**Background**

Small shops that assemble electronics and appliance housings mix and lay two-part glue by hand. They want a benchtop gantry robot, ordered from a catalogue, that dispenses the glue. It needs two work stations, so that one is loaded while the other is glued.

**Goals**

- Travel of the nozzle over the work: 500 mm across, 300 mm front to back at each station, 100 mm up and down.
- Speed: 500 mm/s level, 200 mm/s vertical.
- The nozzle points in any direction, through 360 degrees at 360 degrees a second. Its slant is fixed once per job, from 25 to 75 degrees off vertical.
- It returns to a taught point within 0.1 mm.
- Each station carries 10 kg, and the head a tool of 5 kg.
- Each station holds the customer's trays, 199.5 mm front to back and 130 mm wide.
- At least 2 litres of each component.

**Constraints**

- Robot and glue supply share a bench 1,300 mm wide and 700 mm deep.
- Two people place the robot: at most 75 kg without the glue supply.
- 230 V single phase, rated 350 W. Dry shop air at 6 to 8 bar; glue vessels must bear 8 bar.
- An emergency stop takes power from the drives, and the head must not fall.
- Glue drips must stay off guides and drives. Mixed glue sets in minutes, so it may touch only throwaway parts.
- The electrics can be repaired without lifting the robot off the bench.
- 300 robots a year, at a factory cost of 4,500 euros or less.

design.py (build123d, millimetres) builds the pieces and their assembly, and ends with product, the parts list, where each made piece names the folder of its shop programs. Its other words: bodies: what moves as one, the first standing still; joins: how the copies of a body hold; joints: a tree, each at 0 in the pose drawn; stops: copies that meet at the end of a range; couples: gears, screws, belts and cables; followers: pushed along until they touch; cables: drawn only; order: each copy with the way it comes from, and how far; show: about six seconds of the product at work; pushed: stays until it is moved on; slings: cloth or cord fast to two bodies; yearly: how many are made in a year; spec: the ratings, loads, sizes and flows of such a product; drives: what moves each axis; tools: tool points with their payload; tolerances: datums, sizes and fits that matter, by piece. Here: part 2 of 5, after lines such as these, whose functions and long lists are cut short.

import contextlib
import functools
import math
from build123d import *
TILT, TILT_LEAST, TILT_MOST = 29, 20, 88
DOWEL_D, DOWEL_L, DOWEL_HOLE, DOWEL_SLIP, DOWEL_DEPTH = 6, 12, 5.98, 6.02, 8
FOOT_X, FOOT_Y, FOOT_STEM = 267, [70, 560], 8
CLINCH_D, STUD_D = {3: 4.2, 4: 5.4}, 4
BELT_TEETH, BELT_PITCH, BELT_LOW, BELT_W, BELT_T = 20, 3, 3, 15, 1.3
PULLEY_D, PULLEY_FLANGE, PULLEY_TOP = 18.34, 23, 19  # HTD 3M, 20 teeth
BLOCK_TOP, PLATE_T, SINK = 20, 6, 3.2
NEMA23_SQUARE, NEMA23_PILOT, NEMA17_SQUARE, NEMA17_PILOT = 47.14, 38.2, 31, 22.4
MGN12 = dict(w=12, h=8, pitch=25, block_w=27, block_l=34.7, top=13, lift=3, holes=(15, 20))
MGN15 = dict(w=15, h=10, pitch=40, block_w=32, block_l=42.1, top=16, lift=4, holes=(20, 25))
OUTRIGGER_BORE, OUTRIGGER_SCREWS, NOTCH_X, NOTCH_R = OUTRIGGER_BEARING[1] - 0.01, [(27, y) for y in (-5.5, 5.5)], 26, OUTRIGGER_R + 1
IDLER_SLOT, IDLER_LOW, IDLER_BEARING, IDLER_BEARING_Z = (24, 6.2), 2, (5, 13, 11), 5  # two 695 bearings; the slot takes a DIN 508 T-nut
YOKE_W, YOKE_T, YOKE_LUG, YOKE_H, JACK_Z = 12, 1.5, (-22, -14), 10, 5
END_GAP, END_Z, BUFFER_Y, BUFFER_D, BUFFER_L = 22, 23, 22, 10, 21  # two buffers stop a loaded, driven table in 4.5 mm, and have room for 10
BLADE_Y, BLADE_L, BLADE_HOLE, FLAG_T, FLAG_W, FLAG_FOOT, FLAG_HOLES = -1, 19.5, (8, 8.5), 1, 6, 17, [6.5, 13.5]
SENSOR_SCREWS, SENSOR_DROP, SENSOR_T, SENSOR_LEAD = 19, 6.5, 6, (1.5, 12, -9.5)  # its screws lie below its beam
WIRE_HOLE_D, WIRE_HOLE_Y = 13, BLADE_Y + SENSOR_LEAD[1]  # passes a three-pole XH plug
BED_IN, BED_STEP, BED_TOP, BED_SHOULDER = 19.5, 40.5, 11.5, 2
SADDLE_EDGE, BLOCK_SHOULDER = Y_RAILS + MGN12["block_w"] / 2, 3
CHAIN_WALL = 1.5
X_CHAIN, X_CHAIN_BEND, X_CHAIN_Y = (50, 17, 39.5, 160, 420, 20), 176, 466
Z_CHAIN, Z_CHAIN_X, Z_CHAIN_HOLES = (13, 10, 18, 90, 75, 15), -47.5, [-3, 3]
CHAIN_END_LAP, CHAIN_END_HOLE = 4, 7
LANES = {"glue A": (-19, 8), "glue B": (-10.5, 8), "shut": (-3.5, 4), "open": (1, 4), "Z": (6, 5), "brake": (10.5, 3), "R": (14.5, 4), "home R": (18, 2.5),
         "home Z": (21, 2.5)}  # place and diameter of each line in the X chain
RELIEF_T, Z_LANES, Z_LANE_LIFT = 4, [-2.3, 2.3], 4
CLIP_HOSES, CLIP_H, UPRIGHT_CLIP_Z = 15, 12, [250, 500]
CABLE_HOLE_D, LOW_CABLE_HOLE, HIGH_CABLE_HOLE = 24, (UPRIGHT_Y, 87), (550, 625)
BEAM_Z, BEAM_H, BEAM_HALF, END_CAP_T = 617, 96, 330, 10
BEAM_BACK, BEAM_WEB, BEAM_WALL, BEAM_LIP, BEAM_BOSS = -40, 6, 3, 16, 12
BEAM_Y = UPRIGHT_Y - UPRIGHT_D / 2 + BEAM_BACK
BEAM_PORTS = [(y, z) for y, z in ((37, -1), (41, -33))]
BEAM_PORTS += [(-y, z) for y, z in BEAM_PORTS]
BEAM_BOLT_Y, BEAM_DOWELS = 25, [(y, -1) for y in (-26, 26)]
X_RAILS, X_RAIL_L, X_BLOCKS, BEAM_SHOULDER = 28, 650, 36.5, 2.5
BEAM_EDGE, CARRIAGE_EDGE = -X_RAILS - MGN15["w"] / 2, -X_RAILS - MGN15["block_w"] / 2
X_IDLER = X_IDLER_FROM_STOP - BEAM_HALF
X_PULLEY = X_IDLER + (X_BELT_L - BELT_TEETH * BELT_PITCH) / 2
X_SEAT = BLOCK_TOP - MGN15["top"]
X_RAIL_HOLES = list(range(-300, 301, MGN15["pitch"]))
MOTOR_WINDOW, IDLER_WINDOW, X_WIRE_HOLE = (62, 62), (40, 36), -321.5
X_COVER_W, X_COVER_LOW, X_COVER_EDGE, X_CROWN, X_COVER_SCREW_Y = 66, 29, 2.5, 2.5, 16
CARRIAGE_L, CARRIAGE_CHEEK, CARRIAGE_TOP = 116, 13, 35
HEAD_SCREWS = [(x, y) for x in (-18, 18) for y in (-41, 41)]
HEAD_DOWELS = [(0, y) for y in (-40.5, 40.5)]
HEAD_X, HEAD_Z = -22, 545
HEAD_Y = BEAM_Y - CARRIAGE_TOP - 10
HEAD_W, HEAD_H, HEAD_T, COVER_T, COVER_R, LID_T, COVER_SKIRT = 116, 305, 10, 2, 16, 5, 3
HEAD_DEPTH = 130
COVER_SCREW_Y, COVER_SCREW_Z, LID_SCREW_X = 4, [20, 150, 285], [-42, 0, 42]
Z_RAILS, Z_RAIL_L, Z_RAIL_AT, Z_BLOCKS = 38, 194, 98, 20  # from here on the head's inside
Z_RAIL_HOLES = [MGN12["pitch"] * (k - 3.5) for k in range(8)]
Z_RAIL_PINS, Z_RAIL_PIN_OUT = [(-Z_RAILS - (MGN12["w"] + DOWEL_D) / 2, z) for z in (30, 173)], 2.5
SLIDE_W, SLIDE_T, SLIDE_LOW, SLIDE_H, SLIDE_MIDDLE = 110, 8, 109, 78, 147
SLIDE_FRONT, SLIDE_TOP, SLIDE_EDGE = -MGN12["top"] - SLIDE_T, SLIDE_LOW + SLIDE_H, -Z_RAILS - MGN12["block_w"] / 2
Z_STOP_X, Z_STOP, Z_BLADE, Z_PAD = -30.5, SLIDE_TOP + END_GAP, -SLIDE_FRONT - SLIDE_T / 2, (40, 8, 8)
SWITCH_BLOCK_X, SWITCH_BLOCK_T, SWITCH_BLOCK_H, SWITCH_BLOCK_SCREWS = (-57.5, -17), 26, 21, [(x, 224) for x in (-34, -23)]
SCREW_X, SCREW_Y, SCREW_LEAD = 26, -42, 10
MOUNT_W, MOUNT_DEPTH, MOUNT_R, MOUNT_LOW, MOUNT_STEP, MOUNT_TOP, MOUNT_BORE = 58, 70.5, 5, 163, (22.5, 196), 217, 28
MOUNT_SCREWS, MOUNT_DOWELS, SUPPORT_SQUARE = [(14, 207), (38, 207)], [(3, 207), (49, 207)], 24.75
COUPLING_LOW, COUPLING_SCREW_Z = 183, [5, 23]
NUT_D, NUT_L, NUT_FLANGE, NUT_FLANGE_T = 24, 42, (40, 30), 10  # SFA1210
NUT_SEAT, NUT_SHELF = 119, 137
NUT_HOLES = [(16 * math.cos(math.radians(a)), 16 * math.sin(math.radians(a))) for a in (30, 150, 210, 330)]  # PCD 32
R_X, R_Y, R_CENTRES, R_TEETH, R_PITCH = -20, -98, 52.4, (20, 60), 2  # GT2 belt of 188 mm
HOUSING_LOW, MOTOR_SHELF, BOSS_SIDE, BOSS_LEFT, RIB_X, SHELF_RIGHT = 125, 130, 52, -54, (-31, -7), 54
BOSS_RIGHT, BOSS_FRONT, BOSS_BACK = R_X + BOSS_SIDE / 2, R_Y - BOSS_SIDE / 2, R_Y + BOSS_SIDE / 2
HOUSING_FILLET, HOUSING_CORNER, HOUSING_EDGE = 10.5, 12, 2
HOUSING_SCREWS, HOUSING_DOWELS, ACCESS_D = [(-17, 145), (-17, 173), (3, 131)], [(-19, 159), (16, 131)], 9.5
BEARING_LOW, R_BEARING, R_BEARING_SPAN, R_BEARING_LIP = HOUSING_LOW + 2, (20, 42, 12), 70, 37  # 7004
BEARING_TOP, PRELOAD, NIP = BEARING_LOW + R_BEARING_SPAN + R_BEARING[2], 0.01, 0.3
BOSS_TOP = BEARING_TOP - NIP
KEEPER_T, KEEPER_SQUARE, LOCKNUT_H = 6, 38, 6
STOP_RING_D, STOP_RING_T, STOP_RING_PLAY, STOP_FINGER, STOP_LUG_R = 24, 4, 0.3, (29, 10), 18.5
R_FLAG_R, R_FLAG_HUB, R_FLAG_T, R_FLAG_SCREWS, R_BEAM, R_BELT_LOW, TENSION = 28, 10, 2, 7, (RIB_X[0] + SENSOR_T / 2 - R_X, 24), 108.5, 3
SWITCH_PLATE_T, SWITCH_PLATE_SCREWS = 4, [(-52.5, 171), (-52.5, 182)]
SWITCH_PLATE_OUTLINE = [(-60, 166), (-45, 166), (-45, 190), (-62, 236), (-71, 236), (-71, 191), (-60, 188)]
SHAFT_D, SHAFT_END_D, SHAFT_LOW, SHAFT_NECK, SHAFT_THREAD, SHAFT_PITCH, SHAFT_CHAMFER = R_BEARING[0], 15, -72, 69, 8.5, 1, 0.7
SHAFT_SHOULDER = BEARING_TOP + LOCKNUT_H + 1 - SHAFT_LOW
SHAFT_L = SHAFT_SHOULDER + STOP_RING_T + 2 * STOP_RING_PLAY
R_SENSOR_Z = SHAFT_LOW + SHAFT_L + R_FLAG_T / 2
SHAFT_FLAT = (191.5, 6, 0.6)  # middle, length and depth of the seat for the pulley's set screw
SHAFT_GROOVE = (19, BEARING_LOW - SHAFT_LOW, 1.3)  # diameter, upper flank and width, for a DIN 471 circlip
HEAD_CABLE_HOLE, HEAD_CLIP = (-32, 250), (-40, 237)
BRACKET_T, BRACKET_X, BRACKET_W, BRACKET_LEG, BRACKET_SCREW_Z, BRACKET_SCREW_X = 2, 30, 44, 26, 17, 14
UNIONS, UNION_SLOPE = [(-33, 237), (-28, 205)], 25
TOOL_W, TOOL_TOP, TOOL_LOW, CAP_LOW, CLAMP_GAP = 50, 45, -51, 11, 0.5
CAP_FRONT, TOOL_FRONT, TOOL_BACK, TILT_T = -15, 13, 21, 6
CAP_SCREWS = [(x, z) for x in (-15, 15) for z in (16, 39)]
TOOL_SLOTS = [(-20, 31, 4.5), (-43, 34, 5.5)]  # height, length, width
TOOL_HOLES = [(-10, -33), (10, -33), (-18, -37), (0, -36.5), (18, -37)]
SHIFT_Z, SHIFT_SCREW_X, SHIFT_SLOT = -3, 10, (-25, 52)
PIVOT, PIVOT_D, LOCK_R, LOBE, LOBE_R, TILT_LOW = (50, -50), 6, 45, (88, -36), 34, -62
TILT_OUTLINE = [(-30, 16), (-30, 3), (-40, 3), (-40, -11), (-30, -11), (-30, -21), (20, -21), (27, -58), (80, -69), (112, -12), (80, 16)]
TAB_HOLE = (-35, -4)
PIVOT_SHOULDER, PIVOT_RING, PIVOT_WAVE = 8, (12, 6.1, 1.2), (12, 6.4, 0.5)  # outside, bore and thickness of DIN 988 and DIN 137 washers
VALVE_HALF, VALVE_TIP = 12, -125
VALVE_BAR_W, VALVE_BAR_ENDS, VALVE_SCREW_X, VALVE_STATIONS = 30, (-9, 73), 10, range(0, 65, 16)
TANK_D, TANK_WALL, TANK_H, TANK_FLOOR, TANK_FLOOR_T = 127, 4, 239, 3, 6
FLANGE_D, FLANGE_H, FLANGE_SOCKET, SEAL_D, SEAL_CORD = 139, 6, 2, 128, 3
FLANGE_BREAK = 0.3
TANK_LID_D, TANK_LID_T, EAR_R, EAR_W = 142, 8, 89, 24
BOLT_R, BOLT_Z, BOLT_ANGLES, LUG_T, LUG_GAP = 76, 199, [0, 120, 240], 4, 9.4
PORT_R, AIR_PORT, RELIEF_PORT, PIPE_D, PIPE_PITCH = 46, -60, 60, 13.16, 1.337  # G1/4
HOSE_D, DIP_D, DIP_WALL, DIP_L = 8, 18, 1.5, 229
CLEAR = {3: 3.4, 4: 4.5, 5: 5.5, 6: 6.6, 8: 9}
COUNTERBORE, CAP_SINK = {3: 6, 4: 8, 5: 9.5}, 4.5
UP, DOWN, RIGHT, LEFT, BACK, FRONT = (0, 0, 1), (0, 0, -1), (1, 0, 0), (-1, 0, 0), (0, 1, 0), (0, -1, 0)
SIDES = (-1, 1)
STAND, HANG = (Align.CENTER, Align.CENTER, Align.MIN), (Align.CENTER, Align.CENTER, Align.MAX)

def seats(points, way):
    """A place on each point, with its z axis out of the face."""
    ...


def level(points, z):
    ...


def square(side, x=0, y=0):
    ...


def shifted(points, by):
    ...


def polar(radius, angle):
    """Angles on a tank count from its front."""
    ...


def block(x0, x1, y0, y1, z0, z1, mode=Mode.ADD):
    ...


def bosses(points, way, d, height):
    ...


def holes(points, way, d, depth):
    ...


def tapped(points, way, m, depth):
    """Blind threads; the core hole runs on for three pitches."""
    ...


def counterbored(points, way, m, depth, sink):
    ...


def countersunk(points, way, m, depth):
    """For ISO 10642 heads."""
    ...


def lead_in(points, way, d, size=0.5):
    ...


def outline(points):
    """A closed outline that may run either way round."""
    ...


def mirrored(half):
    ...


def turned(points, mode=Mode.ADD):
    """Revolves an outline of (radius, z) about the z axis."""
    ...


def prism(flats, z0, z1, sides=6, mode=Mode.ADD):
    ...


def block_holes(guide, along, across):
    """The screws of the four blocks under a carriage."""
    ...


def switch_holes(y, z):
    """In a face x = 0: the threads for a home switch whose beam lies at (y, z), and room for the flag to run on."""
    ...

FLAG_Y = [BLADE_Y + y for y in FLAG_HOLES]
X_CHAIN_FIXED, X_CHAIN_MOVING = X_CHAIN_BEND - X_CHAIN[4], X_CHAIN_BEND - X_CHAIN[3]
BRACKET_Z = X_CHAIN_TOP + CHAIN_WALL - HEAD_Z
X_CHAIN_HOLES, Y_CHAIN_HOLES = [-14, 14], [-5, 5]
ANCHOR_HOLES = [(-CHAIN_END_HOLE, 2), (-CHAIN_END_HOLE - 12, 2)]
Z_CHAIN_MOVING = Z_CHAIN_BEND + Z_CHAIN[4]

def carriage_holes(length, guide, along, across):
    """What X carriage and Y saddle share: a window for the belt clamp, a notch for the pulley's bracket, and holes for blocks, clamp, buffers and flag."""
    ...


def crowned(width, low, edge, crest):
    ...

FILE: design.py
def make_beam():
    """Closed box behind, rail seats and a belt trough in front; the lower rail lies on a shoulder."""
    half, inner, rear = BEAM_H / 2, BEAM_H / 2 - BEAM_WALL, BEAM_BACK + BEAM_WALL
    with BuildPart() as beam:
        with BuildSketch(Plane.YZ):
            outline(mirrored([(BED_IN, 0), (BED_IN, X_SEAT), (inner, X_SEAT), (inner, BEAM_LIP), (half, BEAM_LIP), (half, BEAM_BACK)]))
            room = mirrored([(inner, -BEAM_WEB), (inner, BEAM_BACK + BEAM_BOSS), (half - BEAM_BOSS, BEAM_BACK + BEAM_BOSS), (half - BEAM_BOSS, rear)])
            Polygon(*room[::-1], align=None, mode=Mode.SUBTRACT)
        extrude(amount=BEAM_HALF, both=True)
        block(-BEAM_HALF, BEAM_HALF, -inner, BEAM_EDGE, X_SEAT, X_SEAT + BEAM_SHOULDER)
        with BuildSketch(Plane.XY.offset(BEAM_BACK)):
            with Locations((X_PULLEY, 0)):
                RectangleRounded(*MOTOR_WINDOW, 6)
            with Locations((X_IDLER, 0)):
                RectangleRounded(*IDLER_WINDOW, 6)
        extrude(amount=BEAM_WALL, mode=Mode.SUBTRACT)
        with BuildSketch():
            with Locations((X_IDLER, 0)):
                SlotOverall(*IDLER_SLOT)
        extrude(amount=-BEAM_WEB, mode=Mode.SUBTRACT)
        holes([(X_PULLEY, 0, 0)], UP, NEMA23_PILOT, BEAM_WEB)
        holes([(X_WIRE_HOLE, WIRE_HOLE_Y, 0)], UP, WIRE_HOLE_D, BEAM_WEB)
        holes(level(shifted(OUTRIGGER_SCREWS, (X_PULLEY, 0)), 0), UP, 4, BEAM_WEB)
        holes([(s, a * X_RAILS, X_SEAT) for s in X_RAIL_HOLES for a in SIDES], UP, 3, X_SEAT + BEAM_WEB)
        holes(level(square(NEMA23_SQUARE, X_PULLEY), X_SEAT), UP, 4, X_SEAT + BEAM_WEB)
        holes([(X_CHAIN_FIXED + x, half, BEAM_Y - X_CHAIN_Y - y) for x, y in ANCHOR_HOLES], BACK, 3, BEAM_WALL)
        for side in SIDES:
            tapped([(side * BEAM_HALF, y, z) for y, z in BEAM_PORTS], (side, 0, 0), 5, 13)
            holes([(side * BEAM_HALF, y, z) for y, z in BEAM_DOWELS], (side, 0, 0), DOWEL_SLIP, DOWEL_DEPTH)
    return beam.part


END_CAP_SINK = 5.2


def make_beam_end_cap():
    """Dowelled to the beam and to its upright; it carries the cover, and at the left the home switch and the jack screw. Its inner face is x = 0."""
    with BuildPart() as cap:
        block(-END_CAP_T, 0, -BEAM_H / 2, BEAM_H / 2, BEAM_BACK, X_COVER_LOW)
        counterbored([(-END_CAP_T, y, z) for y, z in BEAM_PORTS], LEFT, 5, END_CAP_T, END_CAP_SINK)
        tapped([(-END_CAP_T / 2, a * BEAM_BOLT_Y, BEAM_BACK) for a in SIDES], DOWN, 5, 14)
        tapped([(-END_CAP_T / 2, a * X_COVER_SCREW_Y, X_COVER_LOW) for a in SIDES], UP, 3, 7)
        holes([(0, y, z) for y, z in BEAM_DOWELS], RIGHT, DOWEL_HOLE, END_CAP_T)
        holes([(-END_CAP_T / 2, 0, BEAM_BACK)], DOWN, DOWEL_HOLE, DOWEL_DEPTH + 1)
        counterbored([(-END_CAP_T, 0, JACK_Z)], LEFT, 4, END_CAP_T, END_CAP_SINK)
        switch_holes(BLADE_Y, END_Z)
    return cap.part


X_COVER_SEAT = 3
X_COVER_SCREWS = [(a * (BEAM_HALF + END_CAP_T / 2), b * X_COVER_SCREW_Y) for a in SIDES for b in SIDES]


def make_x_cover():
    with BuildPart() as cover:
        with BuildSketch(Plane.YZ):
            add(crowned(X_COVER_W, 0, X_COVER_EDGE, X_COVER_EDGE + X_CROWN))
        extrude(amount=BEAM_HALF + END_CAP_T, both=True)
        holes(level(X_COVER_SCREWS, X_COVER_EDGE + X_CROWN), UP, CLEAR[3], X_COVER_EDGE + X_CROWN)
        holes(level(X_COVER_SCREWS, X_COVER_EDGE + X_CROWN), UP, COUNTERBORE[3], X_COVER_EDGE + X_CROWN - X_COVER_SEAT)
    return cover.part


def make_x_carriage():
    """Passes behind the cover; its cheeks carry the head, and a shoulder lines it up on the lower rail's blocks."""
    half, cheek = BEAM_H / 2, BEAM_H / 2 - CARRIAGE_CHEEK
    with BuildPart() as carriage:
        with BuildSketch(Plane.YZ):
            outline(mirrored([(half, BLOCK_TOP), (half, CARRIAGE_TOP), (cheek, CARRIAGE_TOP), (cheek, BLOCK_TOP + PLATE_T)]))
        extrude(amount=CARRIAGE_L / 2, both=True)
        block(-CARRIAGE_L / 2, CARRIAGE_L / 2, -half, CARRIAGE_EDGE, BLOCK_TOP - BLOCK_SHOULDER, BLOCK_TOP)
        carriage_holes(CARRIAGE_L, MGN15, X_BLOCKS, X_RAILS)
        holes([(x, y, CARRIAGE_TOP) for x, y in block_holes(MGN15, X_BLOCKS, X_RAILS) if abs(y) > cheek], UP, COUNTERBORE[3],
              CARRIAGE_TOP - BLOCK_TOP - PLATE_T)
        holes(level(HEAD_SCREWS, CARRIAGE_TOP), UP, 5, CARRIAGE_TOP - BLOCK_TOP)
        holes(level(HEAD_DOWELS, CARRIAGE_TOP), UP, DOWEL_HOLE, CARRIAGE_TOP - BLOCK_TOP)
    return carriage.part


# ======================================================================================== Head
HEAD_PLATE_SCREWS = [(x, 0, BEAM_Z - HEAD_Z + z) for x, z in HEAD_SCREWS]
Z_RAIL_SCREWS = [(a * Z_RAILS, Z_RAIL_AT + z) for a in SIDES for z in Z_RAIL_HOLES]
BRACKET_SCREWS = [(BRACKET_X + a * BRACKET_SCREW_X, BRACKET_Z + BRACKET_SCREW_Z) for a in SIDES]
HEAD_SINK = 5.2


def make_head_plate():
    """Two pins give the left Z rail its line; three holes let a key through to the spindle housing's screws."""
    with BuildPart() as plate:
        block(-HEAD_W / 2, HEAD_W / 2, 0, HEAD_T, 0, HEAD_H)
        counterbored(HEAD_PLATE_SCREWS, FRONT, 5, HEAD_T, HEAD_SINK)
        holes([(x, 0, BEAM_Z - HEAD_Z + z) for x, z in HEAD_DOWELS], FRONT, DOWEL_SLIP, HEAD_T)
        holes([(x, 0, z) for x, z in Z_RAIL_PINS + MOUNT_DOWELS], FRONT, DOWEL_HOLE, HEAD_T)
        holes([(x, 0, z) for x, z in Z_RAIL_SCREWS], FRONT, 3, HEAD_T)
        holes([(x, 0, z) for x, z in HOUSING_SCREWS], FRONT, ACCESS_D, HEAD_T)
        holes([(x, 0, z) for x, z in MOUNT_SCREWS], FRONT, CLEAR[5], HEAD_T)
        holes([(x, 0, z) for x, z in BRACKET_SCREWS + SWITCH_BLOCK_SCREWS], FRONT, 4, HEAD_T)
        holes([(HEAD_CABLE_HOLE[0], 0, HEAD_CABLE_HOLE[1])], FRONT, CABLE_HOLE_D + 0.4, HEAD_T)
        for side in SIDES:
            tapped([(side * HEAD_W / 2, COVER_SCREW_Y, z) for z in COVER_SCREW_Z], (side, 0, 0), 3, 7)
        tapped([(x, COVER_SCREW_Y, 0) for x in LID_SCREW_X], DOWN, 4, 9)
        tapped([(x, COVER_SCREW_Y, HEAD_H) for x in LID_SCREW_X], UP, 4, 9)
    return plate.part


SLIDE_SCREWS = [(x, SLIDE_MIDDLE + z) for z, x in block_holes(MGN12, Z_BLOCKS, Z_RAILS)]
SLIDE_SINK = SLIDE_T - PLATE_T + SINK


def make_z_slide():
    """Screwed from the front to blocks that stay on their rails; its lip lines it up on the left pair."""
    back = SLIDE_FRONT + SLIDE_T
    with BuildPart() as slide:
        block(-SLIDE_W / 2, SLIDE_W / 2, SLIDE_FRONT, back, SLIDE_LOW, SLIDE_TOP)
        block(-SLIDE_W / 2, SLIDE_EDGE, back, back + BLOCK_SHOULDER, SLIDE_LOW, SLIDE_TOP)
        counterbored([(x, SLIDE_FRONT, z) for x, z in SLIDE_SCREWS], FRONT, 3, SLIDE_T, SLIDE_SINK)
        holes([(x, SLIDE_FRONT, z) for x, z in HOUSING_SCREWS], FRONT, CLEAR[5], SLIDE_T)
        holes([(x, SLIDE_FRONT, z) for x, z in HOUSING_DOWELS], FRONT, DOWEL_HOLE, SLIDE_T)
        tapped([(Z_STOP_X + x, -Z_BLADE, SLIDE_TOP) for x in FLAG_Y], UP, 3, 6)
    return slide.part


def make_z_switch_block():
    """Carries the Z home switch on its face x = 0, which looks down, and the Z chain's fixed end on its front."""
    left, right = (x - Z_STOP_X for x in SWITCH_BLOCK_X)
    with BuildPart() as holder:
        block(-SWITCH_BLOCK_H, 0, left, right, 0, SWITCH_BLOCK_T)
        counterbored([(Z_STOP - z, x - Z_STOP_X, SWITCH_BLOCK_T) for x, z in SWITCH_BLOCK_SCREWS], UP, 4, SWITCH_BLOCK_T, CAP_SINK)
        tapped([(-CHAIN_END_HOLE, Z_CHAIN_X + x - Z_STOP_X, SWITCH_BLOCK_T) for x in Z_CHAIN_HOLES], UP, 3, 8)
        switch_holes(BLADE_Y, Z_BLADE)
    return holder.part


def make_z_motor_mount():
    """One bore lines up motor, coupling and screw support; the slide passes behind its lower half."""
    left, right = SCREW_X - MOUNT_W / 2, SCREW_X + MOUNT_W / 2
    with BuildPart() as mount:
        block(left, right, -MOUNT_DEPTH, 0, MOUNT_LOW, MOUNT_TOP)
        fillet(mount.edges().filter_by(Axis.Z).group_by(Axis.Y)[0], MOUNT_R)
        block(left, right, -MOUNT_STEP[0], 0, MOUNT_LOW, MOUNT_STEP[1], Mode.SUBTRACT)
        holes([(SCREW_X, SCREW_Y, MOUNT_TOP)], UP, MOUNT_BORE + 0.1, MOUNT_TOP - MOUNT_LOW)
        holes([(SCREW_X, SCREW_Y, MOUNT_TOP)], UP, NEMA23_PILOT, 2.5)
        lead_in([(SCREW_X, SCREW_Y, MOUNT_TOP)], UP, NEMA23_PILOT)
        lead_in([(SCREW_X, SCREW_Y, MOUNT_LOW)], DOWN, MOUNT_BORE + 0.1)
        holes([(SCREW_X, -MOUNT_DEPTH, COUPLING_LOW + z) for z in COUPLING_SCREW_Z], FRONT, 10, MOUNT_DEPTH + SCREW_Y)
        tapped(level(square(NEMA23_SQUARE, SCREW_X, SCREW_Y), MOUNT_TOP), UP, 4, 9)
        tapped(level(square(SUPPORT_SQUARE, SCREW_X, SCREW_Y), MOUNT_LOW), DOWN, 3, 7)
        tapped([(x, 0, z) for x, z in MOUNT_SCREWS], BACK, 5, 12)
        holes([(x, 0, z) for x, z in MOUNT_DOWELS], BACK, DOWEL_SLIP, DOWEL_DEPTH)
    return mount.part


R_MOTOR_X = R_X + R_CENTRES
KEEPER_SCREWS = square(KEEPER_SQUARE)


def housing_plan(corners):
    """An outline of (x, y, radius); a radius of 0 leaves its corner sharp."""
    with BuildSketch(Plane.XY.offset(HOUSING_LOW), mode=Mode.PRIVATE) as plan:
        outline([(x, y) for x, y, _ in corners])
        for x, y, radius in corners:
            if radius:
                fillet(plan.vertices().sort_by_distance((x, y, 0))[0], radius)
    return plan.sketch


def make_spindle_housing():
    """Dowelled to the slide; a pad under it rests on the ball nut's flange. It carries both R bearings in one bore, and the R motor in slots."""
    boss_left = [(BOSS_LEFT, BOSS_BACK, HOUSING_EDGE), (BOSS_LEFT, BOSS_FRONT, HOUSING_CORNER)]
    rib_left, nose = [(RIB_X[0], SLIDE_FRONT, 0), (RIB_X[0], BOSS_BACK, HOUSING_FILLET)], (BOSS_RIGHT, BOSS_FRONT, 2 * HOUSING_EDGE)
    boss = [*boss_left, nose, (BOSS_RIGHT, BOSS_BACK, HOUSING_EDGE)]
    levels = {MOTOR_SHELF: [*rib_left, *boss_left, (SHELF_RIGHT, BOSS_FRONT, HOUSING_CORNER), (SHELF_RIGHT, SLIDE_FRONT, 0)],
              NUT_SHELF: [*rib_left, *boss_left, nose, (BOSS_RIGHT, BOSS_BACK, HOUSING_FILLET), (SHELF_RIGHT, BOSS_BACK, 0), (SHELF_RIGHT, SLIDE_FRONT, 0)],
              SLIDE_TOP: [*rib_left, *boss, (RIB_X[1], BOSS_BACK, HOUSING_FILLET), (RIB_X[1], SLIDE_FRONT, 0)],
              BOSS_TOP: boss}
    with BuildPart() as housing:
        for top, corners in levels.items():
            extrude(housing_plan(corners), top - HOUSING_LOW)
        with BuildSketch(Plane.XY.offset(NUT_SEAT)):
            with Locations((SCREW_X, SCREW_Y)):
                RectangleRounded(*NUT_FLANGE, 2 * HOUSING_EDGE)
        extrude(amount=HOUSING_LOW - NUT_SEAT)
        holes([(R_X, R_Y, BOSS_TOP)], UP, R_BEARING[1], BOSS_TOP - BEARING_LOW)
        holes([(R_X, R_Y, BOSS_TOP)], UP, R_BEARING_LIP, BOSS_TOP - HOUSING_LOW)
        lead_in([(R_X, R_Y, BOSS_TOP)], UP, R_BEARING[1])
        tapped(level(shifted(KEEPER_SCREWS, (R_X, R_Y)), BOSS_TOP), UP, 4, 11)
        holes([(SCREW_X, SCREW_Y, NUT_SHELF)], UP, NUT_D + 0.3, NUT_SHELF - NUT_SEAT)
        tapped(level(shifted(NUT_HOLES, (SCREW_X, SCREW_Y)), NUT_SEAT), DOWN, 4, 12)
        with BuildSketch(Plane.XY.offset(HOUSING_LOW)):
            with Locations((R_MOTOR_X, R_Y)):
                SlotOverall(NEMA17_PILOT + TENSION, NEMA17_PILOT)
            with Locations(*square(NEMA17_SQUARE, R_MOTOR_X, R_Y)):
                SlotOverall(CLEAR[3] + TENSION, CLEAR[3])
        extrude(amount=MOTOR_SHELF - HOUSING_LOW, mode=Mode.SUBTRACT)
        tapped([(x, SLIDE_FRONT, z) for x, z in HOUSING_SCREWS], BACK, 5, 10)
        holes([(x, SLIDE_FRONT, z) for x, z in HOUSING_DOWELS], BACK, DOWEL_SLIP, DOWEL_DEPTH)
        tapped([(RIB_X[0], y, z) for y, z in SWITCH_PLATE_SCREWS], LEFT, 4, 8)
        tapped([(Z_CHAIN_X + x, BOSS_BACK, Z_CHAIN_MOVING + CHAIN_END_HOLE) for x in Z_CHAIN_HOLES], BACK, 3, 8)
    return housing.part


def make_bearing_cap():
    """Bears on the upper outer ring, which stands proud of the housing, and so nips the outer stack."""
    with BuildPart() as cap:
        with BuildSketch():
            RectangleRounded(BOSS_SIDE, BOSS_SIDE, 2 * HOUSING_EDGE)
        extrude(amount=KEEPER_T)
        holes([(0, 0, KEEPER_T)], UP, R_BEARING_LIP, KEEPER_T)
        holes(level(KEEPER_SCREWS, KEEPER_T), UP, CLEAR[4], KEEPER_T)
    return cap.part


def make_r_shaft():
    """Ground bar, turned down for the tool's clamp and for the stop ring; a KM4 locknut on its M20 x 1 thread draws the inner rings down on a circlip."""
    (middle, length, depth), (groove, flank, width) = SHAFT_FLAT, SHAFT_GROOVE
    r, end, c = SHAFT_D / 2, SHAFT_END_D / 2, SHAFT_CHAMFER
    with BuildPart() as shaft:
        turned([(0, 0), (end - c, 0), (end, c), (end, SHAFT_NECK), (r, SHAFT_NECK + r - end), (r, SHAFT_SHOULDER - c), (r - c, SHAFT_SHOULDER),
                (end, SHAFT_SHOULDER), (end, SHAFT_L - c), (end - c, SHAFT_L), (0, SHAFT_L)])
        block(-SHAFT_D, SHAFT_D, -SHAFT_D, depth - r, middle - length / 2, middle + length / 2, Mode.SUBTRACT)
        turned([(groove / 2, flank - width), (SHAFT_D, flank - width), (SHAFT_D, flank), (groove / 2, flank)], Mode.SUBTRACT)
        tapped([(0, a * R_FLAG_SCREWS / 2, SHAFT_L) for a in SIDES], UP, 3, 7)
    return shaft.part


BEARING_SPACER = (R_BEARING[1] - 0.15, R_BEARING_LIP, R_BEARING_SPAN - R_BEARING[2])  # outside, bore, length
INNER_SPACER = (26, SHAFT_D + 0.15, BEARING_SPACER[2] - PRELOAD)


def make_spacer(outside, bore, length):
    with BuildPart() as spacer:
        Cylinder(outside / 2, length, align=STAND)
        Cylinder(bore / 2, length, align=STAND, mode=Mode.SUBTRACT)
    return spacer.part


def make_bearing_spacer():
    """Between the outer rings; its faces are ground."""
    return make_spacer(*BEARING_SPACER)


def make_inner_spacer():
    """Ground shorter than the outer spacer: the locknut closes the difference, which preloads the back-to-back pair with about 135 N."""
    return make_spacer(*INNER_SPACER)


def make_r_flag():
    """A half disc: dark or clear, the switch tells which way home lies, and if the stop comes first, homing turns back. A screw in it is the stop's lug."""
    edge = math.degrees(math.atan2(-R_BEAM[0], R_BEAM[1]))
    with BuildPart() as flag:
        with BuildSketch() as plan:
            Circle(R_FLAG_R)
            Rectangle(R_FLAG_R + 1, 3 * R_FLAG_R, rotation=edge, align=(Align.MIN, Align.CENTER), mode=Mode.INTERSECT)
            Circle(R_FLAG_HUB)
            fillet(plan.vertices().filter_by(lambda v: abs(v.X * R_BEAM[1] - v.Y * R_BEAM[0]) < 0.01), 1)
        extrude(amount=R_FLAG_T)
        holes([(0, a * R_FLAG_SCREWS / 2, R_FLAG_T) for a in SIDES], UP, CLEAR[3], R_FLAG_T)
        holes([(STOP_LUG_R, 0, R_FLAG_T)], UP, 3, R_FLAG_T)
    return flag.part


def make_r_stop_ring():
    """Loose on the shaft. The flag's lug takes its finger along until that meets a screw head of the bearing cap: R stops 186 degrees to either side."""
    with BuildPart() as ring:
        with BuildSketch() as plan:
            Rectangle(*STOP_FINGER, align=(Align.MAX, Align.CENTER))
            fillet(plan.vertices().group_by(Axis.X)[0], 1)
            Circle(STOP_RING_D / 2)
            Circle((SHAFT_END_D + STOP_RING_PLAY) / 2, mode=Mode.SUBTRACT)
        extrude(amount=STOP_RING_T)
    return ring.part


def make_r_switch_plate():
    """Stands on the housing's rib, and holds the R home switch over the flag's rim."""
    with BuildPart() as plate:
        with BuildSketch() as plan:
            outline(SWITCH_PLATE_OUTLINE)
            fillet(plan.vertices(), 2)
        extrude(amount=SWITCH_PLATE_T)
        holes(level(SWITCH_PLATE_SCREWS, SWITCH_PLATE_T), UP, CLEAR[4], SWITCH_PLATE_T)
        holes([(R_Y + R_BEAM[1] + SENSOR_DROP, R_SENSOR_Z + a * SENSOR_SCREWS / 2, SWITCH_PLATE_T) for a in SIDES], UP, 3, SWITCH_PLATE_T)
    return plate.part


def head_plan(grow, back):
    """The head seen from above, with its two round front corners."""
    with BuildSketch(mode=Mode.PRIVATE) as plan:
        outline(mirrored([(HEAD_W / 2 + grow, back), (HEAD_W / 2 + grow, -HEAD_DEPTH - grow)]))
        fillet(plan.vertices().filter_by(lambda v: v.Y < 0), COVER_R + grow)
    return plan.sketch


def make_head_lid():
    with BuildPart() as lid:
        extrude(head_plan(-0.4, HEAD_T), LID_T)
        countersunk([(x, COVER_SCREW_Y, LID_T) for x in LID_SCREW_X], UP, 4, LID_T)
    return lid.part


def make_head_floor():
    with BuildPart() as floor:
        extrude(head_plan(-0.4, HEAD_T), LID_T)
        countersunk([(x, COVER_SCREW_Y, 0) for x in LID_SCREW_X], DOWN, 4, LID_T)
        holes([(R_X, R_Y, LID_T)], UP, SHAFT_D + 3, LID_T)
    return floor.part


COVER_H = COVER_SKIRT + HEAD_H + LID_T


def make_head_cover():
    with BuildPart() as cover:
        with BuildSketch(Plane.XY.offset(-COVER_SKIRT)):
            add(head_plan(COVER_T, HEAD_T))
            add(head_plan(0, HEAD_T), mode=Mode.SUBTRACT)
        extrude(amount=COVER_H)
        for side in SIDES:
            countersunk([(side * (HEAD_W / 2 + COVER_T), COVER_SCREW_Y, z) for z in COVER_SCREW_Z], (side, 0, 0), 3, COVER_T)
        holes([(x, -HEAD_DEPTH - COVER_T, z) for x, z in UNIONS], FRONT, CLINCH_D[3], COVER_T)
        holes([(-HEAD_W / 2 - COVER_T, *HEAD_CLIP)], LEFT, CLINCH_D[3], COVER_T)
    return cover.part


BRACKET_REACH = X_CHAIN_Y + X_CHAIN[0] / 2 - HEAD_Y - HEAD_T
BRACKET_CHAIN_HOLES = [(X_CHAIN_MOVING - CHAIN_END_HOLE - HEAD_X - BRACKET_X, X_CHAIN_Y - HEAD_Y - HEAD_T + y) for y in X_CHAIN_HOLES]


def make_chain_bracket():
    """Reaches back from the head plate over the chain's moving end"""
    with BuildPart() as bracket:
        with BuildSketch(Plane.YZ) as section:
            outline([(0, 0), (BRACKET_REACH, 0), (BRACKET_REACH, BRACKET_T), (BRACKET_T, BRACKET_T), (BRACKET_T, BRACKET_LEG), (0, BRACKET_LEG)])
            fillet([v for v in section.vertices() if v.X + v.Y < 0.01], 2 * BRACKET_T)
            fillet([v for v in section.vertices() if abs(v.X - BRACKET_T) + abs(v.Y - BRACKET_T) < 0.01], BRACKET_T)
        extrude(amount=BRACKET_W / 2, both=True)
        holes([(a * BRACKET_SCREW_X, 0, BRACKET_SCREW_Z) for a in SIDES], FRONT, CLEAR[4], BRACKET_T)
        holes(level(BRACKET_CHAIN_HOLES, BRACKET_T), UP, CLINCH_D[3], BRACKET_T)
    return bracket.part


# ======================================================================================== Tool
def make_tool_plate():
    """Half of the shaft's clamp above, a plate with spare slots and threads below."""
    with BuildPart() as plate:
        block(-TOOL_W / 2, TOOL_W / 2, TOOL_FRONT, TOOL_BACK, TOOL_LOW, TOOL_TOP)
        block(-TOOL_W / 2, TOOL_W / 2, CLAMP_GAP, TOOL_BACK, CAP_LOW, TOOL_TOP)
        holes([(0, 0, TOOL_TOP)], UP, SHAFT_END_D, TOOL_TOP - CAP_LOW)
        tapped([(x, CLAMP_GAP, z) for x, z in CAP_SCREWS], FRONT, 4, 11)
        holes([(a * SHIFT_SCREW_X, TOOL_FRONT, SHIFT_Z) for a in SIDES], FRONT, 5, TOOL_BACK - TOOL_FRONT)
        holes([(x, TOOL_FRONT, z) for x, z in TOOL_HOLES], FRONT, 3, TOOL_BACK - TOOL_FRONT)
        with BuildSketch(Plane.XZ.offset(-TOOL_BACK)):
            for z, length, width in TOOL_SLOTS:
                with Locations((0, z)):
                    SlotOverall(length, width)
        extrude(amount=TOOL_BACK - TOOL_FRONT, mode=Mode.SUBTRACT)
    return plate.part

def make_tool_cap():
    """Four screws draw it onto the shaft, across a gap of 1 mm."""
    with BuildPart() as cap:
        block(-TOOL_W / 2, TOOL_W / 2, CAP_FRONT, -CLAMP_GAP, CAP_LOW, TOOL_TOP)
        holes([(0, 0, TOOL_TOP)], UP, SHAFT_END_D, TOOL_TOP - CAP_LOW)
        counterbored([(x, CAP_FRONT, z) for x, z in CAP_SCREWS], FRONT, 4, -CAP_FRONT, CAP_SINK)
    return cap.part


def make_tilt_plate():
    """The arc sets the tilt. The valve bar's stations bring the tip near the R axis, and the straight slot brings it on.
    The lower edge is cut level, to stay above the tip at 75 degrees"""
    with BuildPart() as plate:
        with BuildSketch() as plan:
            outline(TILT_OUTLINE)
            fillet(plan.vertices().filter_by(lambda v: v.X < 30 or v.Y > 0), 3)
            with Locations(LOBE):
                Circle(LOBE_R)
            with Locations((PIVOT[0], TILT_LOW)):
                Rectangle(4 * LOBE_R, LOBE_R, align=(Align.CENTER, Align.MAX), mode=Mode.SUBTRACT)
            with Locations((sum(SHIFT_SLOT) / 2, SHIFT_Z)):
                SlotOverall(SHIFT_SLOT[1] - SHIFT_SLOT[0], CLEAR[5], mode=Mode.SUBTRACT)
            with BuildLine(mode=Mode.PRIVATE):
                arc = CenterArc(PIVOT, LOCK_R, 90 - TILT_MOST, TILT_MOST - TILT_LEAST)
            SlotArc(arc, CLEAR[5], mode=Mode.SUBTRACT)
        extrude(amount=TILT_T)
        holes([(*PIVOT, TILT_T)], UP, PIVOT_D, TILT_T)
        holes([(*TAB_HOLE, TILT_T)], UP, CLEAR[4], TILT_T)
    return plate.part


def make_valve_bar():
    """Between valve and tilt plate; its origin is the pivot. The steeper the tilt, the higher the valve's station: the first serves to 29 degrees,
    the second to 34, the third to 42, the fourth to 53 and the last to 88"""
    with BuildPart() as bar:
        block(-VALVE_BAR_W / 2, VALVE_BAR_W / 2, VALVE_HALF, TOOL_BACK, *VALVE_BAR_ENDS)
        fillet(bar.edges().filter_by(Axis.Y), 4)
        holes([(0, TOOL_BACK, z) for z in (0, LOCK_R)], BACK, 5, TOOL_BACK - VALVE_HALF)
        counterbored([(a * VALVE_SCREW_X, TOOL_BACK, z) for a in SIDES for z in VALVE_STATIONS], BACK, 4, TOOL_BACK - VALVE_HALF, CAP_SINK)
    return bar.part


# ======================================================================================== Tanks
def make_tank_shell():
    return make_spacer(TANK_D, TANK_D - 2 * TANK_WALL, TANK_H)


def make_tank_floor():
    with BuildPart() as floor:
        Cylinder(TANK_D / 2 - TANK_WALL - 0.15, TANK_FLOOR_T, align=STAND)
    return floor.part


SEAL_SEAT, FLANGE_BORE, FLANGE_SPIGOT = (SEAL_D + 2 * SEAL_CORD, 2.3), TANK_D - 2 * TANK_WALL, TANK_D + 0.3


def make_tank_flange():
    """Sits on the shell's rim; the pressure pushes the lid's O-ring outward into its recess."""
    with BuildPart() as flange:
        Cylinder(FLANGE_D / 2, FLANGE_H, align=STAND)
        holes([(0, 0, 0)], DOWN, FLANGE_BORE, FLANGE_H)
        holes([(0, 0, 0)], DOWN, FLANGE_SPIGOT, FLANGE_SOCKET)
        holes([(0, 0, FLANGE_H)], UP, *SEAL_SEAT)
        levels = flange.edges().filter_by(GeomType.CIRCLE).group_by(Axis.Z)
        chamfer([*levels[0], *levels[-1], levels[-2].sort_by(SortBy.RADIUS)[0]], FLANGE_BREAK)
    return flange.part


LUG_FOOT = math.sqrt((TANK_D / 2) ** 2 - (LUG_GAP / 2) ** 2) - BOLT_R
LUG_OUTLINE = [(LUG_FOOT, -13), (3, -13), (12, 3), (12, 10), (LUG_FOOT, 10)]


def make_tank_lug():
    """Its origin is the swing bolt's pin."""
    with BuildPart() as lug:
        with BuildSketch() as plan:
            outline(LUG_OUTLINE)
            fillet(plan.vertices().filter_by(lambda v: v.X > 0), 2)
            Circle(8.3 / 2, mode=Mode.SUBTRACT)
        extrude(amount=LUG_T)
    return lug.part


LID_PORTS = [(0, 0), polar(PORT_R, AIR_PORT), polar(PORT_R, RELIEF_PORT)]


def make_tank_lid():
    """Three forked ears, and G1/4 ports for glue, air and the relief valve."""
    with BuildPart() as lid:
        with BuildSketch():
            Circle(TANK_LID_D / 2)
            with PolarLocations(BOLT_R - 3, len(BOLT_ANGLES), -90):
                RectangleRounded(2 * (EAR_R - BOLT_R + 3), EAR_W, 5)
            with PolarLocations(EAR_R, len(BOLT_ANGLES), -90):
                SlotCenterToCenter(2 * (EAR_R - BOLT_R), CLEAR[8], mode=Mode.SUBTRACT)
        extrude(amount=TANK_LID_T)
        holes(level(LID_PORTS, TANK_LID_T), UP, PIPE_D, TANK_LID_T)
    return lid.part


def make_dip_tube():
    """Welded under the lid's outlet, it draws the glue from the tank's floor"""
    return make_spacer(DIP_D, DIP_D - 2 * DIP_WALL, DIP_L)


# ======================================================================================== Standard parts
ORIGIN = [(0, 0, 0)]
CAP_HEAD = {3: (5.5, 2.5), 4: (7, 3), 5: (8.5, 4), 6: (10, 5), 8: (13, 6)}  # head, key


@functools.cache
def make_screw(name):
    """ISO 4762 cap, ISO 7380 button, ISO 10642 countersunk and ISO 4026 set screws."""
    norm, size = name.split(" M")
    m, length = map(int, size.split("x"))
    r, tip = m / 2, min(0.12 * m, 0.6)
    head, key = CAP_HEAD[m]
    shank = [(0, -length), (r - tip, -length), (r, tip - length)]
    if norm == "ISO4762":
        rest, top, deep = [(r, 0), (head / 2, 0), (head / 2, 0.9 * m), (0.45 * head, m), (0, m)], m, 0.55 * m
    elif norm == "ISO7380":
        rest, top, deep, key = [(r, 0), (0.95 * m, 0), (0.95 * m, 0.08 * m), (0.86 * m, 0.22 * m), (0.66 * m, 0.42 * m), (0.42 * m, 0.55 * m),
                                (0, 0.55 * m)], 0.55 * m, 0.35 * m, 0.62 * m
    elif norm == "ISO10642":
        rest, top, deep, key = [(r, -0.62 * m), (1.12 * m, 0), (0, 0)], 0, 0.44 * m, 0.62 * m
    else:
        rest, top, deep, key = [(r, 0), (0, 0)], 0, 1.95, m / 2
    with BuildPart() as screw:
        turned(shank + rest)
        prism(key, top - deep, top, mode=Mode.SUBTRACT)
    return screw.part


def make_nut(m, flats, height, collar=0):
    with BuildPart() as nut:
        prism(flats, 0, height)
        corner, bevel = flats * 0.578, flats * 0.06
        turned([(0, 0), (flats / 2, 0), (corner, bevel), (corner, height - bevel), (flats / 2, height), (0, height)], Mode.INTERSECT)
        if collar:
            turned([(0, height), (0.47 * flats, height), (0.4 * flats, height + collar), (0, height + collar)])
        holes(ORIGIN, DOWN, m, height + collar)
    return nut.part


def make_pin(d, length, lead):
    with BuildPart() as pin:
        Cylinder(d / 2, length, align=STAND)
        chamfer(pin.edges().filter_by(GeomType.CIRCLE), lead)
    return pin.part


def make_e_clip(groove, outside):
    with BuildPart() as clip:
        Cylinder(outside / 2, 0.7, align=STAND)
        holes(ORIGIN, DOWN, groove, 0.7)
        block(0, outside, -0.42 * groove, 0.42 * groove, 0, 0.7, Mode.SUBTRACT)
    return clip.part


def make_grommet(hole, length, bore, lanes):
    """Rubber sleeve with a rim, a little larger than its hole. A narrow bore seals on its lead"""
    with BuildPart() as grommet:
        bosses(ORIGIN, UP, hole + 3, 1.2)
        bosses(ORIGIN, DOWN, hole + 0.3, length)
        holes([(x, 0, 1.2) for x in lanes], UP, bore, length + 1.2)
    return grommet.part


def make_ring_nut(m, outside, height):
    """A panel nut with four slots for a tube key."""
    with BuildPart() as nut:
        Cylinder(outside / 2, height, align=STAND)
        with PolarLocations(outside / 2, 4, 45):
            Box(3, 3, height, align=STAND, mode=Mode.SUBTRACT)
        holes(ORIGIN, DOWN, m, height)
    return nut.part


def make_clinch_nut(m, outside):
    with BuildPart() as nut:
        turned([(m / 2, -0.9), (CLINCH_D[m] / 2, -0.9), (CLINCH_D[m] / 2, 0), (outside / 2, 0), (outside / 2, m / 2), (m / 2, m / 2)])
    return nut.part


def make_t_nut():
    """DIN 508, M5 for a 6 mm slot; its shoulders are z = 0."""
    with BuildPart() as nut:
        Box(10, 10, 4, align=HANG)
        Box(10, 5.7, 4, align=STAND)
        holes([(0, 0, 4)], UP, 5, 8)
    return nut.part


def make_circlip():
    """DIN 471, 20 x 1.2; it bears on z = 0."""
    with BuildPart() as clip:
        with BuildSketch():
            with Locations((-0.5, 0)):
                Circle(11.6)
            with Locations((11.4, 0)):
                RectangleRounded(4, 9, 1.5)
            Circle(SHAFT_GROOVE[0] / 2, mode=Mode.SUBTRACT)
            Rectangle(15, 1.5, align=(Align.MIN, Align.CENTER), mode=Mode.SUBTRACT)
        extrude(amount=-1.2)
        holes([(11.4, a * 2.6, 0) for a in SIDES], UP, 2, 1.2)
    return clip.part


def make_hose_clip():
    """Twin clip on z = 0; the hoses run along y."""
    with BuildPart() as clip:
        with BuildSketch(Plane.XZ):
            with Locations((0, CLIP_H / 2)):
                RectangleRounded(CLIP_HOSES + CLIP_H, CLIP_H, 4)
                with GridLocations(CLIP_HOSES, 0, 2, 1):
                    Circle(HOSE_D / 2, mode=Mode.SUBTRACT)
        extrude(amount=5, both=True)
        holes(ORIGIN, DOWN, CLEAR[3], CLIP_H)
    return clip.part


TIE_ROOM, TIE_HOSES, TIE_TUBES = (12.4, 16.4), [(-2, 4.1), (-2, -4.1)], [(4.1, y) for y in (-6.1, -2, 2, 6.1)]


def make_cable_tie():
    """Round the two hoses and the four air tubes, which run along z."""
    with BuildPart() as tie:
        with BuildSketch():
            RectangleRounded(TIE_ROOM[0] + 2, TIE_ROOM[1] + 2, 3)
            with Locations((TIE_ROOM[0] / 2 + 2.2, 0)):
                Rectangle(3.6, 4.4)
            RectangleRounded(*TIE_ROOM, 2, mode=Mode.SUBTRACT)
        extrude(amount=1.25, both=True)
    return tie.part


EARTH_LUG_T, EARTH_LUG_L, EARTH_WASHER_T = 0.8, 15, 0.5


def make_earth_lug():
    with BuildPart() as lug:
        Cylinder(4, EARTH_LUG_T, align=STAND)
        block(0, 8, -1.5, 1.5, 0, EARTH_LUG_T)
        bosses([(7, 0, 2.2)], RIGHT, 4.2, EARTH_LUG_L - 7)
        holes([(EARTH_LUG_L, 0, 2.2)], RIGHT, 3, 6)
        holes(ORIGIN, DOWN, 4.3, EARTH_LUG_T)
    return lug.part


def make_shoulder_screw():
    """Its shoulder seats on z = 0, and leaves 0.8 over plate and support ring; a wave washer takes that up, however thick the plate is rolled."""
    r, neck = PIVOT_D / 2 - 0.02, PIVOT_SHOULDER
    with BuildPart() as screw:
        turned([(0, -8), (2, -8), (2.5, -7.5), (2.5, 0), (r, 0), (r, neck), (5, neck), (5, neck + 4.5), (0, neck + 4.5)])
        prism(3, neck + 2, neck + 4.5, mode=Mode.SUBTRACT)
    return screw.part


def make_o_ring():
    with BuildPart() as ring:
        Torus((SEAL_D + SEAL_CORD) / 2, SEAL_CORD / 2)
    return ring.part


def make_rubber_pad():
    with BuildPart() as pad:
        Box(*Z_PAD, align=STAND)
    return pad.part


def make_buffer():
    with BuildPart() as buffer:
        turned([(0, -5), (1.5, -5), (1.5, 0), (BUFFER_D / 2, 0), (BUFFER_D / 2, BUFFER_L - 2), (BUFFER_D / 2 - 1, BUFFER_L), (0, BUFFER_L)])
    return buffer.part


def make_foot():
    with BuildPart() as foot:
        turned([(0, 0), (26, 0), (27, 1), (27, 4), (26.2, 4.6), (27, 5.2), (27, 9), (25, 12.5), (18, 15.5), (7, 17), (6.5, 19), (FOOT_STEM / 2, 19),
                (FOOT_STEM / 2, 44), (0, 44)])
    return foot.part


# ======================================================================================== Guides and drives
def make_rail(guide, length, hole_at):
    w, h = guide["w"], guide["h"]
    with BuildPart() as rail:
        Box(length, w, h, align=STAND)
        with Locations(*[(0, a * w / 2, h - 2.5) for a in SIDES]):
            Box(length, 1.6, 2, mode=Mode.SUBTRACT)
        holes([(x, 0, h) for x in hole_at], UP, 3.5, h)
        holes([(x, 0, h) for x in hole_at], UP, 6, 4.5)
    return rail.part


def make_guide_block(guide):
    w, h, top, length = guide["w"], guide["h"], guide["top"], guide["block_l"]
    with BuildPart() as runner:
        block(-length / 2 + 6, length / 2 - 6, -guide["block_w"] / 2, guide["block_w"] / 2, guide["lift"], top)
        block(-length / 2, length / 2, 0.5 - guide["block_w"] / 2, guide["block_w"] / 2 - 0.5, guide["lift"], top - 0.5)
        block(-length, length, -w / 2 - 0.03, w / 2 + 0.03, 0, h + 0.03, Mode.SUBTRACT)
        with Locations(*[(0, a * w / 2, h - 2.5) for a in SIDES]):
            Box(length, 1.54, 1.94)
        holes(level(guide_holes(guide), top), UP, 3, 4)
    return runner.part


def guide_holes(guide):
    return [(a * guide["holes"][0] / 2, b * guide["holes"][1] / 2) for a in SIDES for b in SIDES]


NEMA23_SOCKET = (-34, 12)  # x of its mouth, and its distance from the rear


def motor_socket(at, way):
    """A keyed socket that stands 6 out of the motor."""
    with Locations(*seats([at], way)):
        Box(12, 12, 6, align=HANG)
        Box(9, 7, 4, align=HANG, mode=Mode.SUBTRACT)
        Box(2, 10, 4, align=(Align.MIN, Align.CENTER, Align.MAX), mode=Mode.SUBTRACT)


def make_nema23(length, brake=0):
    """57 mm stepper; its face is z = 0."""
    with BuildPart() as motor:
        with BuildSketch() as flange:
            RectangleRounded(57, 57, 4)
        extrude(amount=-5)
        with BuildSketch() as stack:
            Rectangle(56, 56)
            with Locations(*square(NEMA23_SQUARE + 9)):
                RectangleRounded(18, 18, 4, mode=Mode.SUBTRACT)
        extrude(amount=-length)
        bosses(ORIGIN, UP, 38.1, 1.6)
        motor_socket((NEMA23_SOCKET[0], 0, NEMA23_SOCKET[1] - length), LEFT)
        if brake:
            bosses([(0, 0, -length)], DOWN, 54, brake)
        holes(level(square(NEMA23_SQUARE), 0), UP, 5, 5)
        holes([(0, 0, 1.6)], UP, 8.05, length - 4)
        holes([(0, 0, -8)], UP, 30.1, length - 20)
    return motor.part


def make_nema17():
    with BuildPart() as motor:
        with BuildSketch() as stack:
            Rectangle(42, 42)
            chamfer(stack.vertices(), 4)
        extrude(amount=-40)
        bosses(ORIGIN, UP, 22, 2)
        motor_socket((0, 0, -46), DOWN)
        holes(level(square(NEMA17_SQUARE), 0), UP, 3, 4.5)
        holes([(0, 0, 2)], UP, 5.05, 37)
        holes([(0, 0, -8)], UP, 22.1, 20)
    return motor.part


def make_rotor(d, out, rotor_d, rotor_l, journal=0):
    """The shaft's flat looks toward -y, and stops short of the journal at its end."""
    with BuildPart() as rotor:
        bosses([(0, 0, out)], DOWN, d, out + rotor_l + 12)
        bosses([(0, 0, -8.05)], DOWN, rotor_d, rotor_l - 0.1)
        block(-d, d, -d, 0.5 - d / 2, 2.5, out - journal, Mode.SUBTRACT)
    return rotor.part


def make_pulley(teeth, outside, groove, bore, hub, hub_l, flange, width, screw):
    """Hub below z = 0, then flange, teeth and flange; the set screw lies toward -y."""
    with BuildPart() as pulley:
        with BuildSketch(Plane.XY.offset(0.8)):
            Circle(outside / 2)
            with PolarLocations(outside / 2 - 0.1 * groove, teeth):
                Circle(groove / 2, mode=Mode.SUBTRACT)
        extrude(amount=width)
        bosses([(0, 0, 0), (0, 0, width + 0.8)], UP, flange, 0.8)
        bosses(ORIGIN, DOWN, hub, hub_l)
        holes([(0, 0, -hub_l)], DOWN, bore, hub_l + width + 1.6)
        holes([(0, -hub / 2, -hub_l / 2)], FRONT, screw, hub / 2)
    return pulley.part


def make_idler():
    """Toothed and flanged, like the motor's pulley."""
    with BuildPart() as idler:
        with BuildSketch(Plane.XY.offset(IDLER_LOW)):
            Circle(PULLEY_D / 2)
            with PolarLocations(PULLEY_D / 2 - 0.2, BELT_TEETH):
                Circle(1, mode=Mode.SUBTRACT)
        extrude(amount=PULLEY_TOP - IDLER_LOW)
        bosses([(0, 0, IDLER_LOW), (0, 0, PULLEY_TOP - 0.8)], UP, PULLEY_FLANGE, 0.8)
        holes([(0, 0, PULLEY_TOP)], UP, IDLER_BEARING[1], PULLEY_TOP - IDLER_LOW)
    return idler.part


def make_outer_ring(outside, width, inner, shield):
    """A ball bearing without its inner ring, with two sunk shields; the idler's pair is drawn as one"""
    with BuildPart() as ring:
        Cylinder(outside / 2, width, align=STAND)
        holes(ORIGIN, DOWN, inner + 0.06, width)
        holes(ORIGIN, DOWN, shield, 0.3)
        holes([(0, 0, width)], UP, shield, 0.3)
    return ring.part


R_PULLEY_D = [teeth * R_PITCH / math.pi - 0.51 for teeth in R_TEETH]


def make_belt(centres, d0, d1, thickness, width):
    """An endless belt; its teeth are left off"""
    with BuildPart() as belt:
        with BuildSketch():
            for grow, mode in ((thickness, Mode.ADD), (0, Mode.SUBTRACT)):
                a, b = d0 / 2 + grow, d1 / 2 + grow
                s = (a - b) / centres
                c = math.sqrt(1 - s * s)
                with BuildLine():
                    ThreePointArc((a * s, a * c), (-a, 0), (a * s, -a * c))
                    Line((a * s, -a * c), (centres + b * s, -b * c))
                    ThreePointArc((centres + b * s, -b * c), (centres + b, 0), (centres + b * s, b * c))
                    Line((centres + b * s, b * c), (a * s, a * c))
                make_face(mode=mode)
        extrude(amount=width)
    return belt.part


def make_ball_screw():
    """12 mm, lead 10; z = 0 is its shoulder, and the M8 x 1 thread takes the support's locknut."""
    with BuildPart() as screw:
        bosses(ORIGIN, DOWN, 12, MOUNT_LOW - 9 - 5)
        bosses(ORIGIN, UP, 8, 29)
        bosses(ORIGIN, UP, 6, 40)
        block(-3, 3, -3, -2.5, 30, 40, Mode.SUBTRACT)
    return screw.part


def make_ball_nut():
    """SFA1210; z = 0 is the flange's seat."""
    (across, flats), body = NUT_FLANGE, NUT_L - NUT_FLANGE_T
    with BuildPart() as nut:
        bosses(ORIGIN, DOWN, across, NUT_FLANGE_T)
        Box(across, flats, NUT_FLANGE_T, align=HANG, mode=Mode.INTERSECT)
        bosses(ORIGIN, UP, NUT_D, body)
        holes([(0, 0, body)], UP, 12.05, NUT_L)
        holes(level(NUT_HOLES, 0), UP, CLEAR[4], NUT_FLANGE_T)
    return nut.part


def make_screw_support():
    """FK08; z = 0 is the flange's seat."""
    with BuildPart() as support:
        with BuildSketch() as flange:
            Rectangle(35, 35)
            chamfer(flange.vertices(), 2)
        extrude(amount=-9)
        bosses(ORIGIN, UP, MOUNT_BORE, 14)
        holes([(0, 0, 14)], UP, 12.1, 23)
        holes([(0, 0, 10)], UP, 16.05, 14)
        counterbored(level(square(SUPPORT_SQUARE), -9), DOWN, 3, 9, 4)
    return support.part


def make_support_core():
    """The support's inner rings, collars and locknut."""
    with BuildPart() as core:
        turned([(4, -9), (6, -9), (6, -3.98), (8, -3.98), (8, 9.98), (6, 9.98), (6, 14.3), (4, 14.3)])
        prism(14, 14.3, 19.5)
        holes([(0, 0, 19.5)], UP, 8, 6)
    return core.part


def make_coupling():
    with BuildPart() as coupling:
        turned([(3, 0), (10, 0), (10, 10), (9, 10), (9, 18), (10, 18), (10, 30), (4, 30), (4, 12), (3, 12)])
        holes([(0, -10, z) for z in COUPLING_SCREW_Z], FRONT, 4, 10)
    return coupling.part


def make_locknut():
    """KM4, M20 x 1."""
    with BuildPart() as nut:
        turned([(SHAFT_D / 2, 0), (13, 0), (16, 1.7), (16, LOCKNUT_H), (SHAFT_D / 2, LOCKNUT_H)])
        with PolarLocations(16, 4):
            Box(4, 4, 2 * LOCKNUT_H, mode=Mode.SUBTRACT)
    return nut.part


def make_home_switch():
    """Slotted optical switch, lying on z = 0. Its beam crosses the slot over the origin; the flag passes along z or y, and meets nothing."""
    low = -SENSOR_DROP - 3
    with BuildPart() as switch:
        block(-13, 13, low, low + 6, 0, 3)
        block(-6.5, 6.5, low, 2.5, 0, SENSOR_T)
        block(-2.5, 2.5, -4, 2.5, 0, SENSOR_T, Mode.SUBTRACT)
        holes([(a * SENSOR_SCREWS / 2, -SENSOR_DROP, 3) for a in SIDES], UP, 3.2, 3)
    return switch.part


def make_chain(width, height, radius, upper, lower, link):
    """Drag chain as it lies: the bend's centre is the origin, both runs go toward -x. Each link has two cheeks and two bars."""
    turn = round(math.pi * radius / link)
    pins = [(x, radius) for x in range(-upper, 0, link)]
    pins += [(radius * math.sin(k * math.pi / turn), radius * math.cos(k * math.pi / turn)) for k in range(turn + 1)]
    pins += [(-x, -radius) for x in range(link, lower + 1, link)]
    normals = [(0, 1 if z > 0 else -1) if x <= 0 else (x / radius, z / radius) for x, z in pins]
    band = lambda half: [(x + nx * half, z + nz * half) for (x, z), (nx, nz) in zip(pins, normals)] + [(x - nx * half, z - nz * half) for (x, z),
            (nx, nz) in zip(pins[::-1], normals[::-1])]
    joints = [Location((x, z), math.degrees(math.atan2(nz, nx)) - 90) for (x, z), (nx, nz) in list(zip(pins, normals))[1:-1]]
    with BuildPart() as chain:
        with BuildSketch(Plane.XZ):
            outline(band(height / 2))
        extrude(amount=width / 2, both=True)
        with BuildSketch(Plane.XZ):
            outline(band(height / 2 - CHAIN_WALL))
            with Locations(*joints):
                Rectangle(7, height + 2)
        extrude(amount=width / 2 - CHAIN_WALL, both=True, mode=Mode.SUBTRACT)
        for side in SIDES:
            with BuildSketch(Plane.XZ.offset(side * width / 2)):
                with Locations(*joints):
                    outline([(-2, -height / 2 - 1), (-7, 0), (-2, height / 2 + 1), (-1, height / 2 + 1), (-6, 0), (-1, -height / 2 - 1)])
                    RegularPolygon(2, 8)
            extrude(amount=-side * 0.5, mode=Mode.SUBTRACT)
    return chain.part


def strain_relief(width, top, lines):
    """A bar across a chain's end, which grips each line (y, z, diameter)."""
    block(-RELIEF_T, 0, -width / 2, width / 2, 0, top)
    for y, z, d in lines:
        holes([(0, y, z)], RIGHT, d, RELIEF_T)


def make_chain_end(chain, hole_at, lines=()):
    """End bracket: the chain ends at x = 0 and lies toward +x, between the cheeks. The tongue is z = 0 to -wall."""
    width, height = chain[:2]
    with BuildPart() as end:
        block(-12, 0, -width / 2 - CHAIN_WALL, width / 2 + CHAIN_WALL, -CHAIN_WALL, 0)
        for side in SIDES:
            block(-12, CHAIN_END_LAP, side * width / 2, side * (width / 2 + CHAIN_WALL), -CHAIN_WALL, height - CHAIN_WALL)
        if lines:
            strain_relief(width, height - CHAIN_WALL, lines)
        holes([(-CHAIN_END_HOLE, y, 0) for y in hole_at], UP, CLEAR[3], CHAIN_WALL)
    return end.part


def make_chain_anchor():
    """Fixed end of the X chain: a rounded hood toward the front, open above and behind for the hoses."""
    width, height = X_CHAIN[:2]
    with BuildPart() as anchor:
        block(-26, 0, -width / 2 - CHAIN_WALL, width / 2 + CHAIN_WALL, 0, CHAIN_WALL)
        block(-4, CHAIN_END_LAP, width / 2, width / 2 + CHAIN_WALL, 0, height - 2)
        with BuildSketch(Plane.XZ.offset(width / 2)):
            with BuildLine():
                Polyline((CHAIN_END_LAP, height - 2), (CHAIN_END_LAP, 0), (-28, 0))
                ThreePointArc((-28, 0), (-14, 11), (CHAIN_END_LAP, height - 2))
            make_face()
        extrude(amount=CHAIN_WALL)
        strain_relief(width, height - 2, [(y, height / 2, d) for y, d in LANES.values()])
        holes(level(ANCHOR_HOLES, CHAIN_WALL), UP, CLEAR[3], CHAIN_WALL)
    return anchor.part


# ======================================================================================== Panel parts and electrics
def make_push_button():
    with BuildPart() as button:
        turned([(0, -32), (8.5, -32), (8.5, -14), (9.5, -14), (9.5, 0), (11, 0), (11, 0.8), (9, 2), (7.6, 2), (7.6, 0.8), (7.2, 0.8), (7.2, 1.8), (0, 2.4)])
        with Locations((0, 0, -32)), PolarLocations(4, 4):
            Box(0.8, 2.8, 6, align=HANG)
    return button.part


def make_stop_button():
    with BuildPart() as button:
        turned([(0, -38), (10.5, -38), (10.5, -14), (11, -14), (11, 0), (13.5, 0), (13.5, 3), (10, 5), (10, 9), (0, 9)])
        with Locations((-5, 0, -38), (5, 0, -38)):
            Box(0.8, 4.8, 6, align=HANG)
    return button.part


def make_stop_cap():
    with BuildPart() as cap:
        turned([(0, 9), (14.5, 9), (15, 10), (15, 17), (13.5, 19.5), (8, 21.3), (0, 22)])
    return cap.part
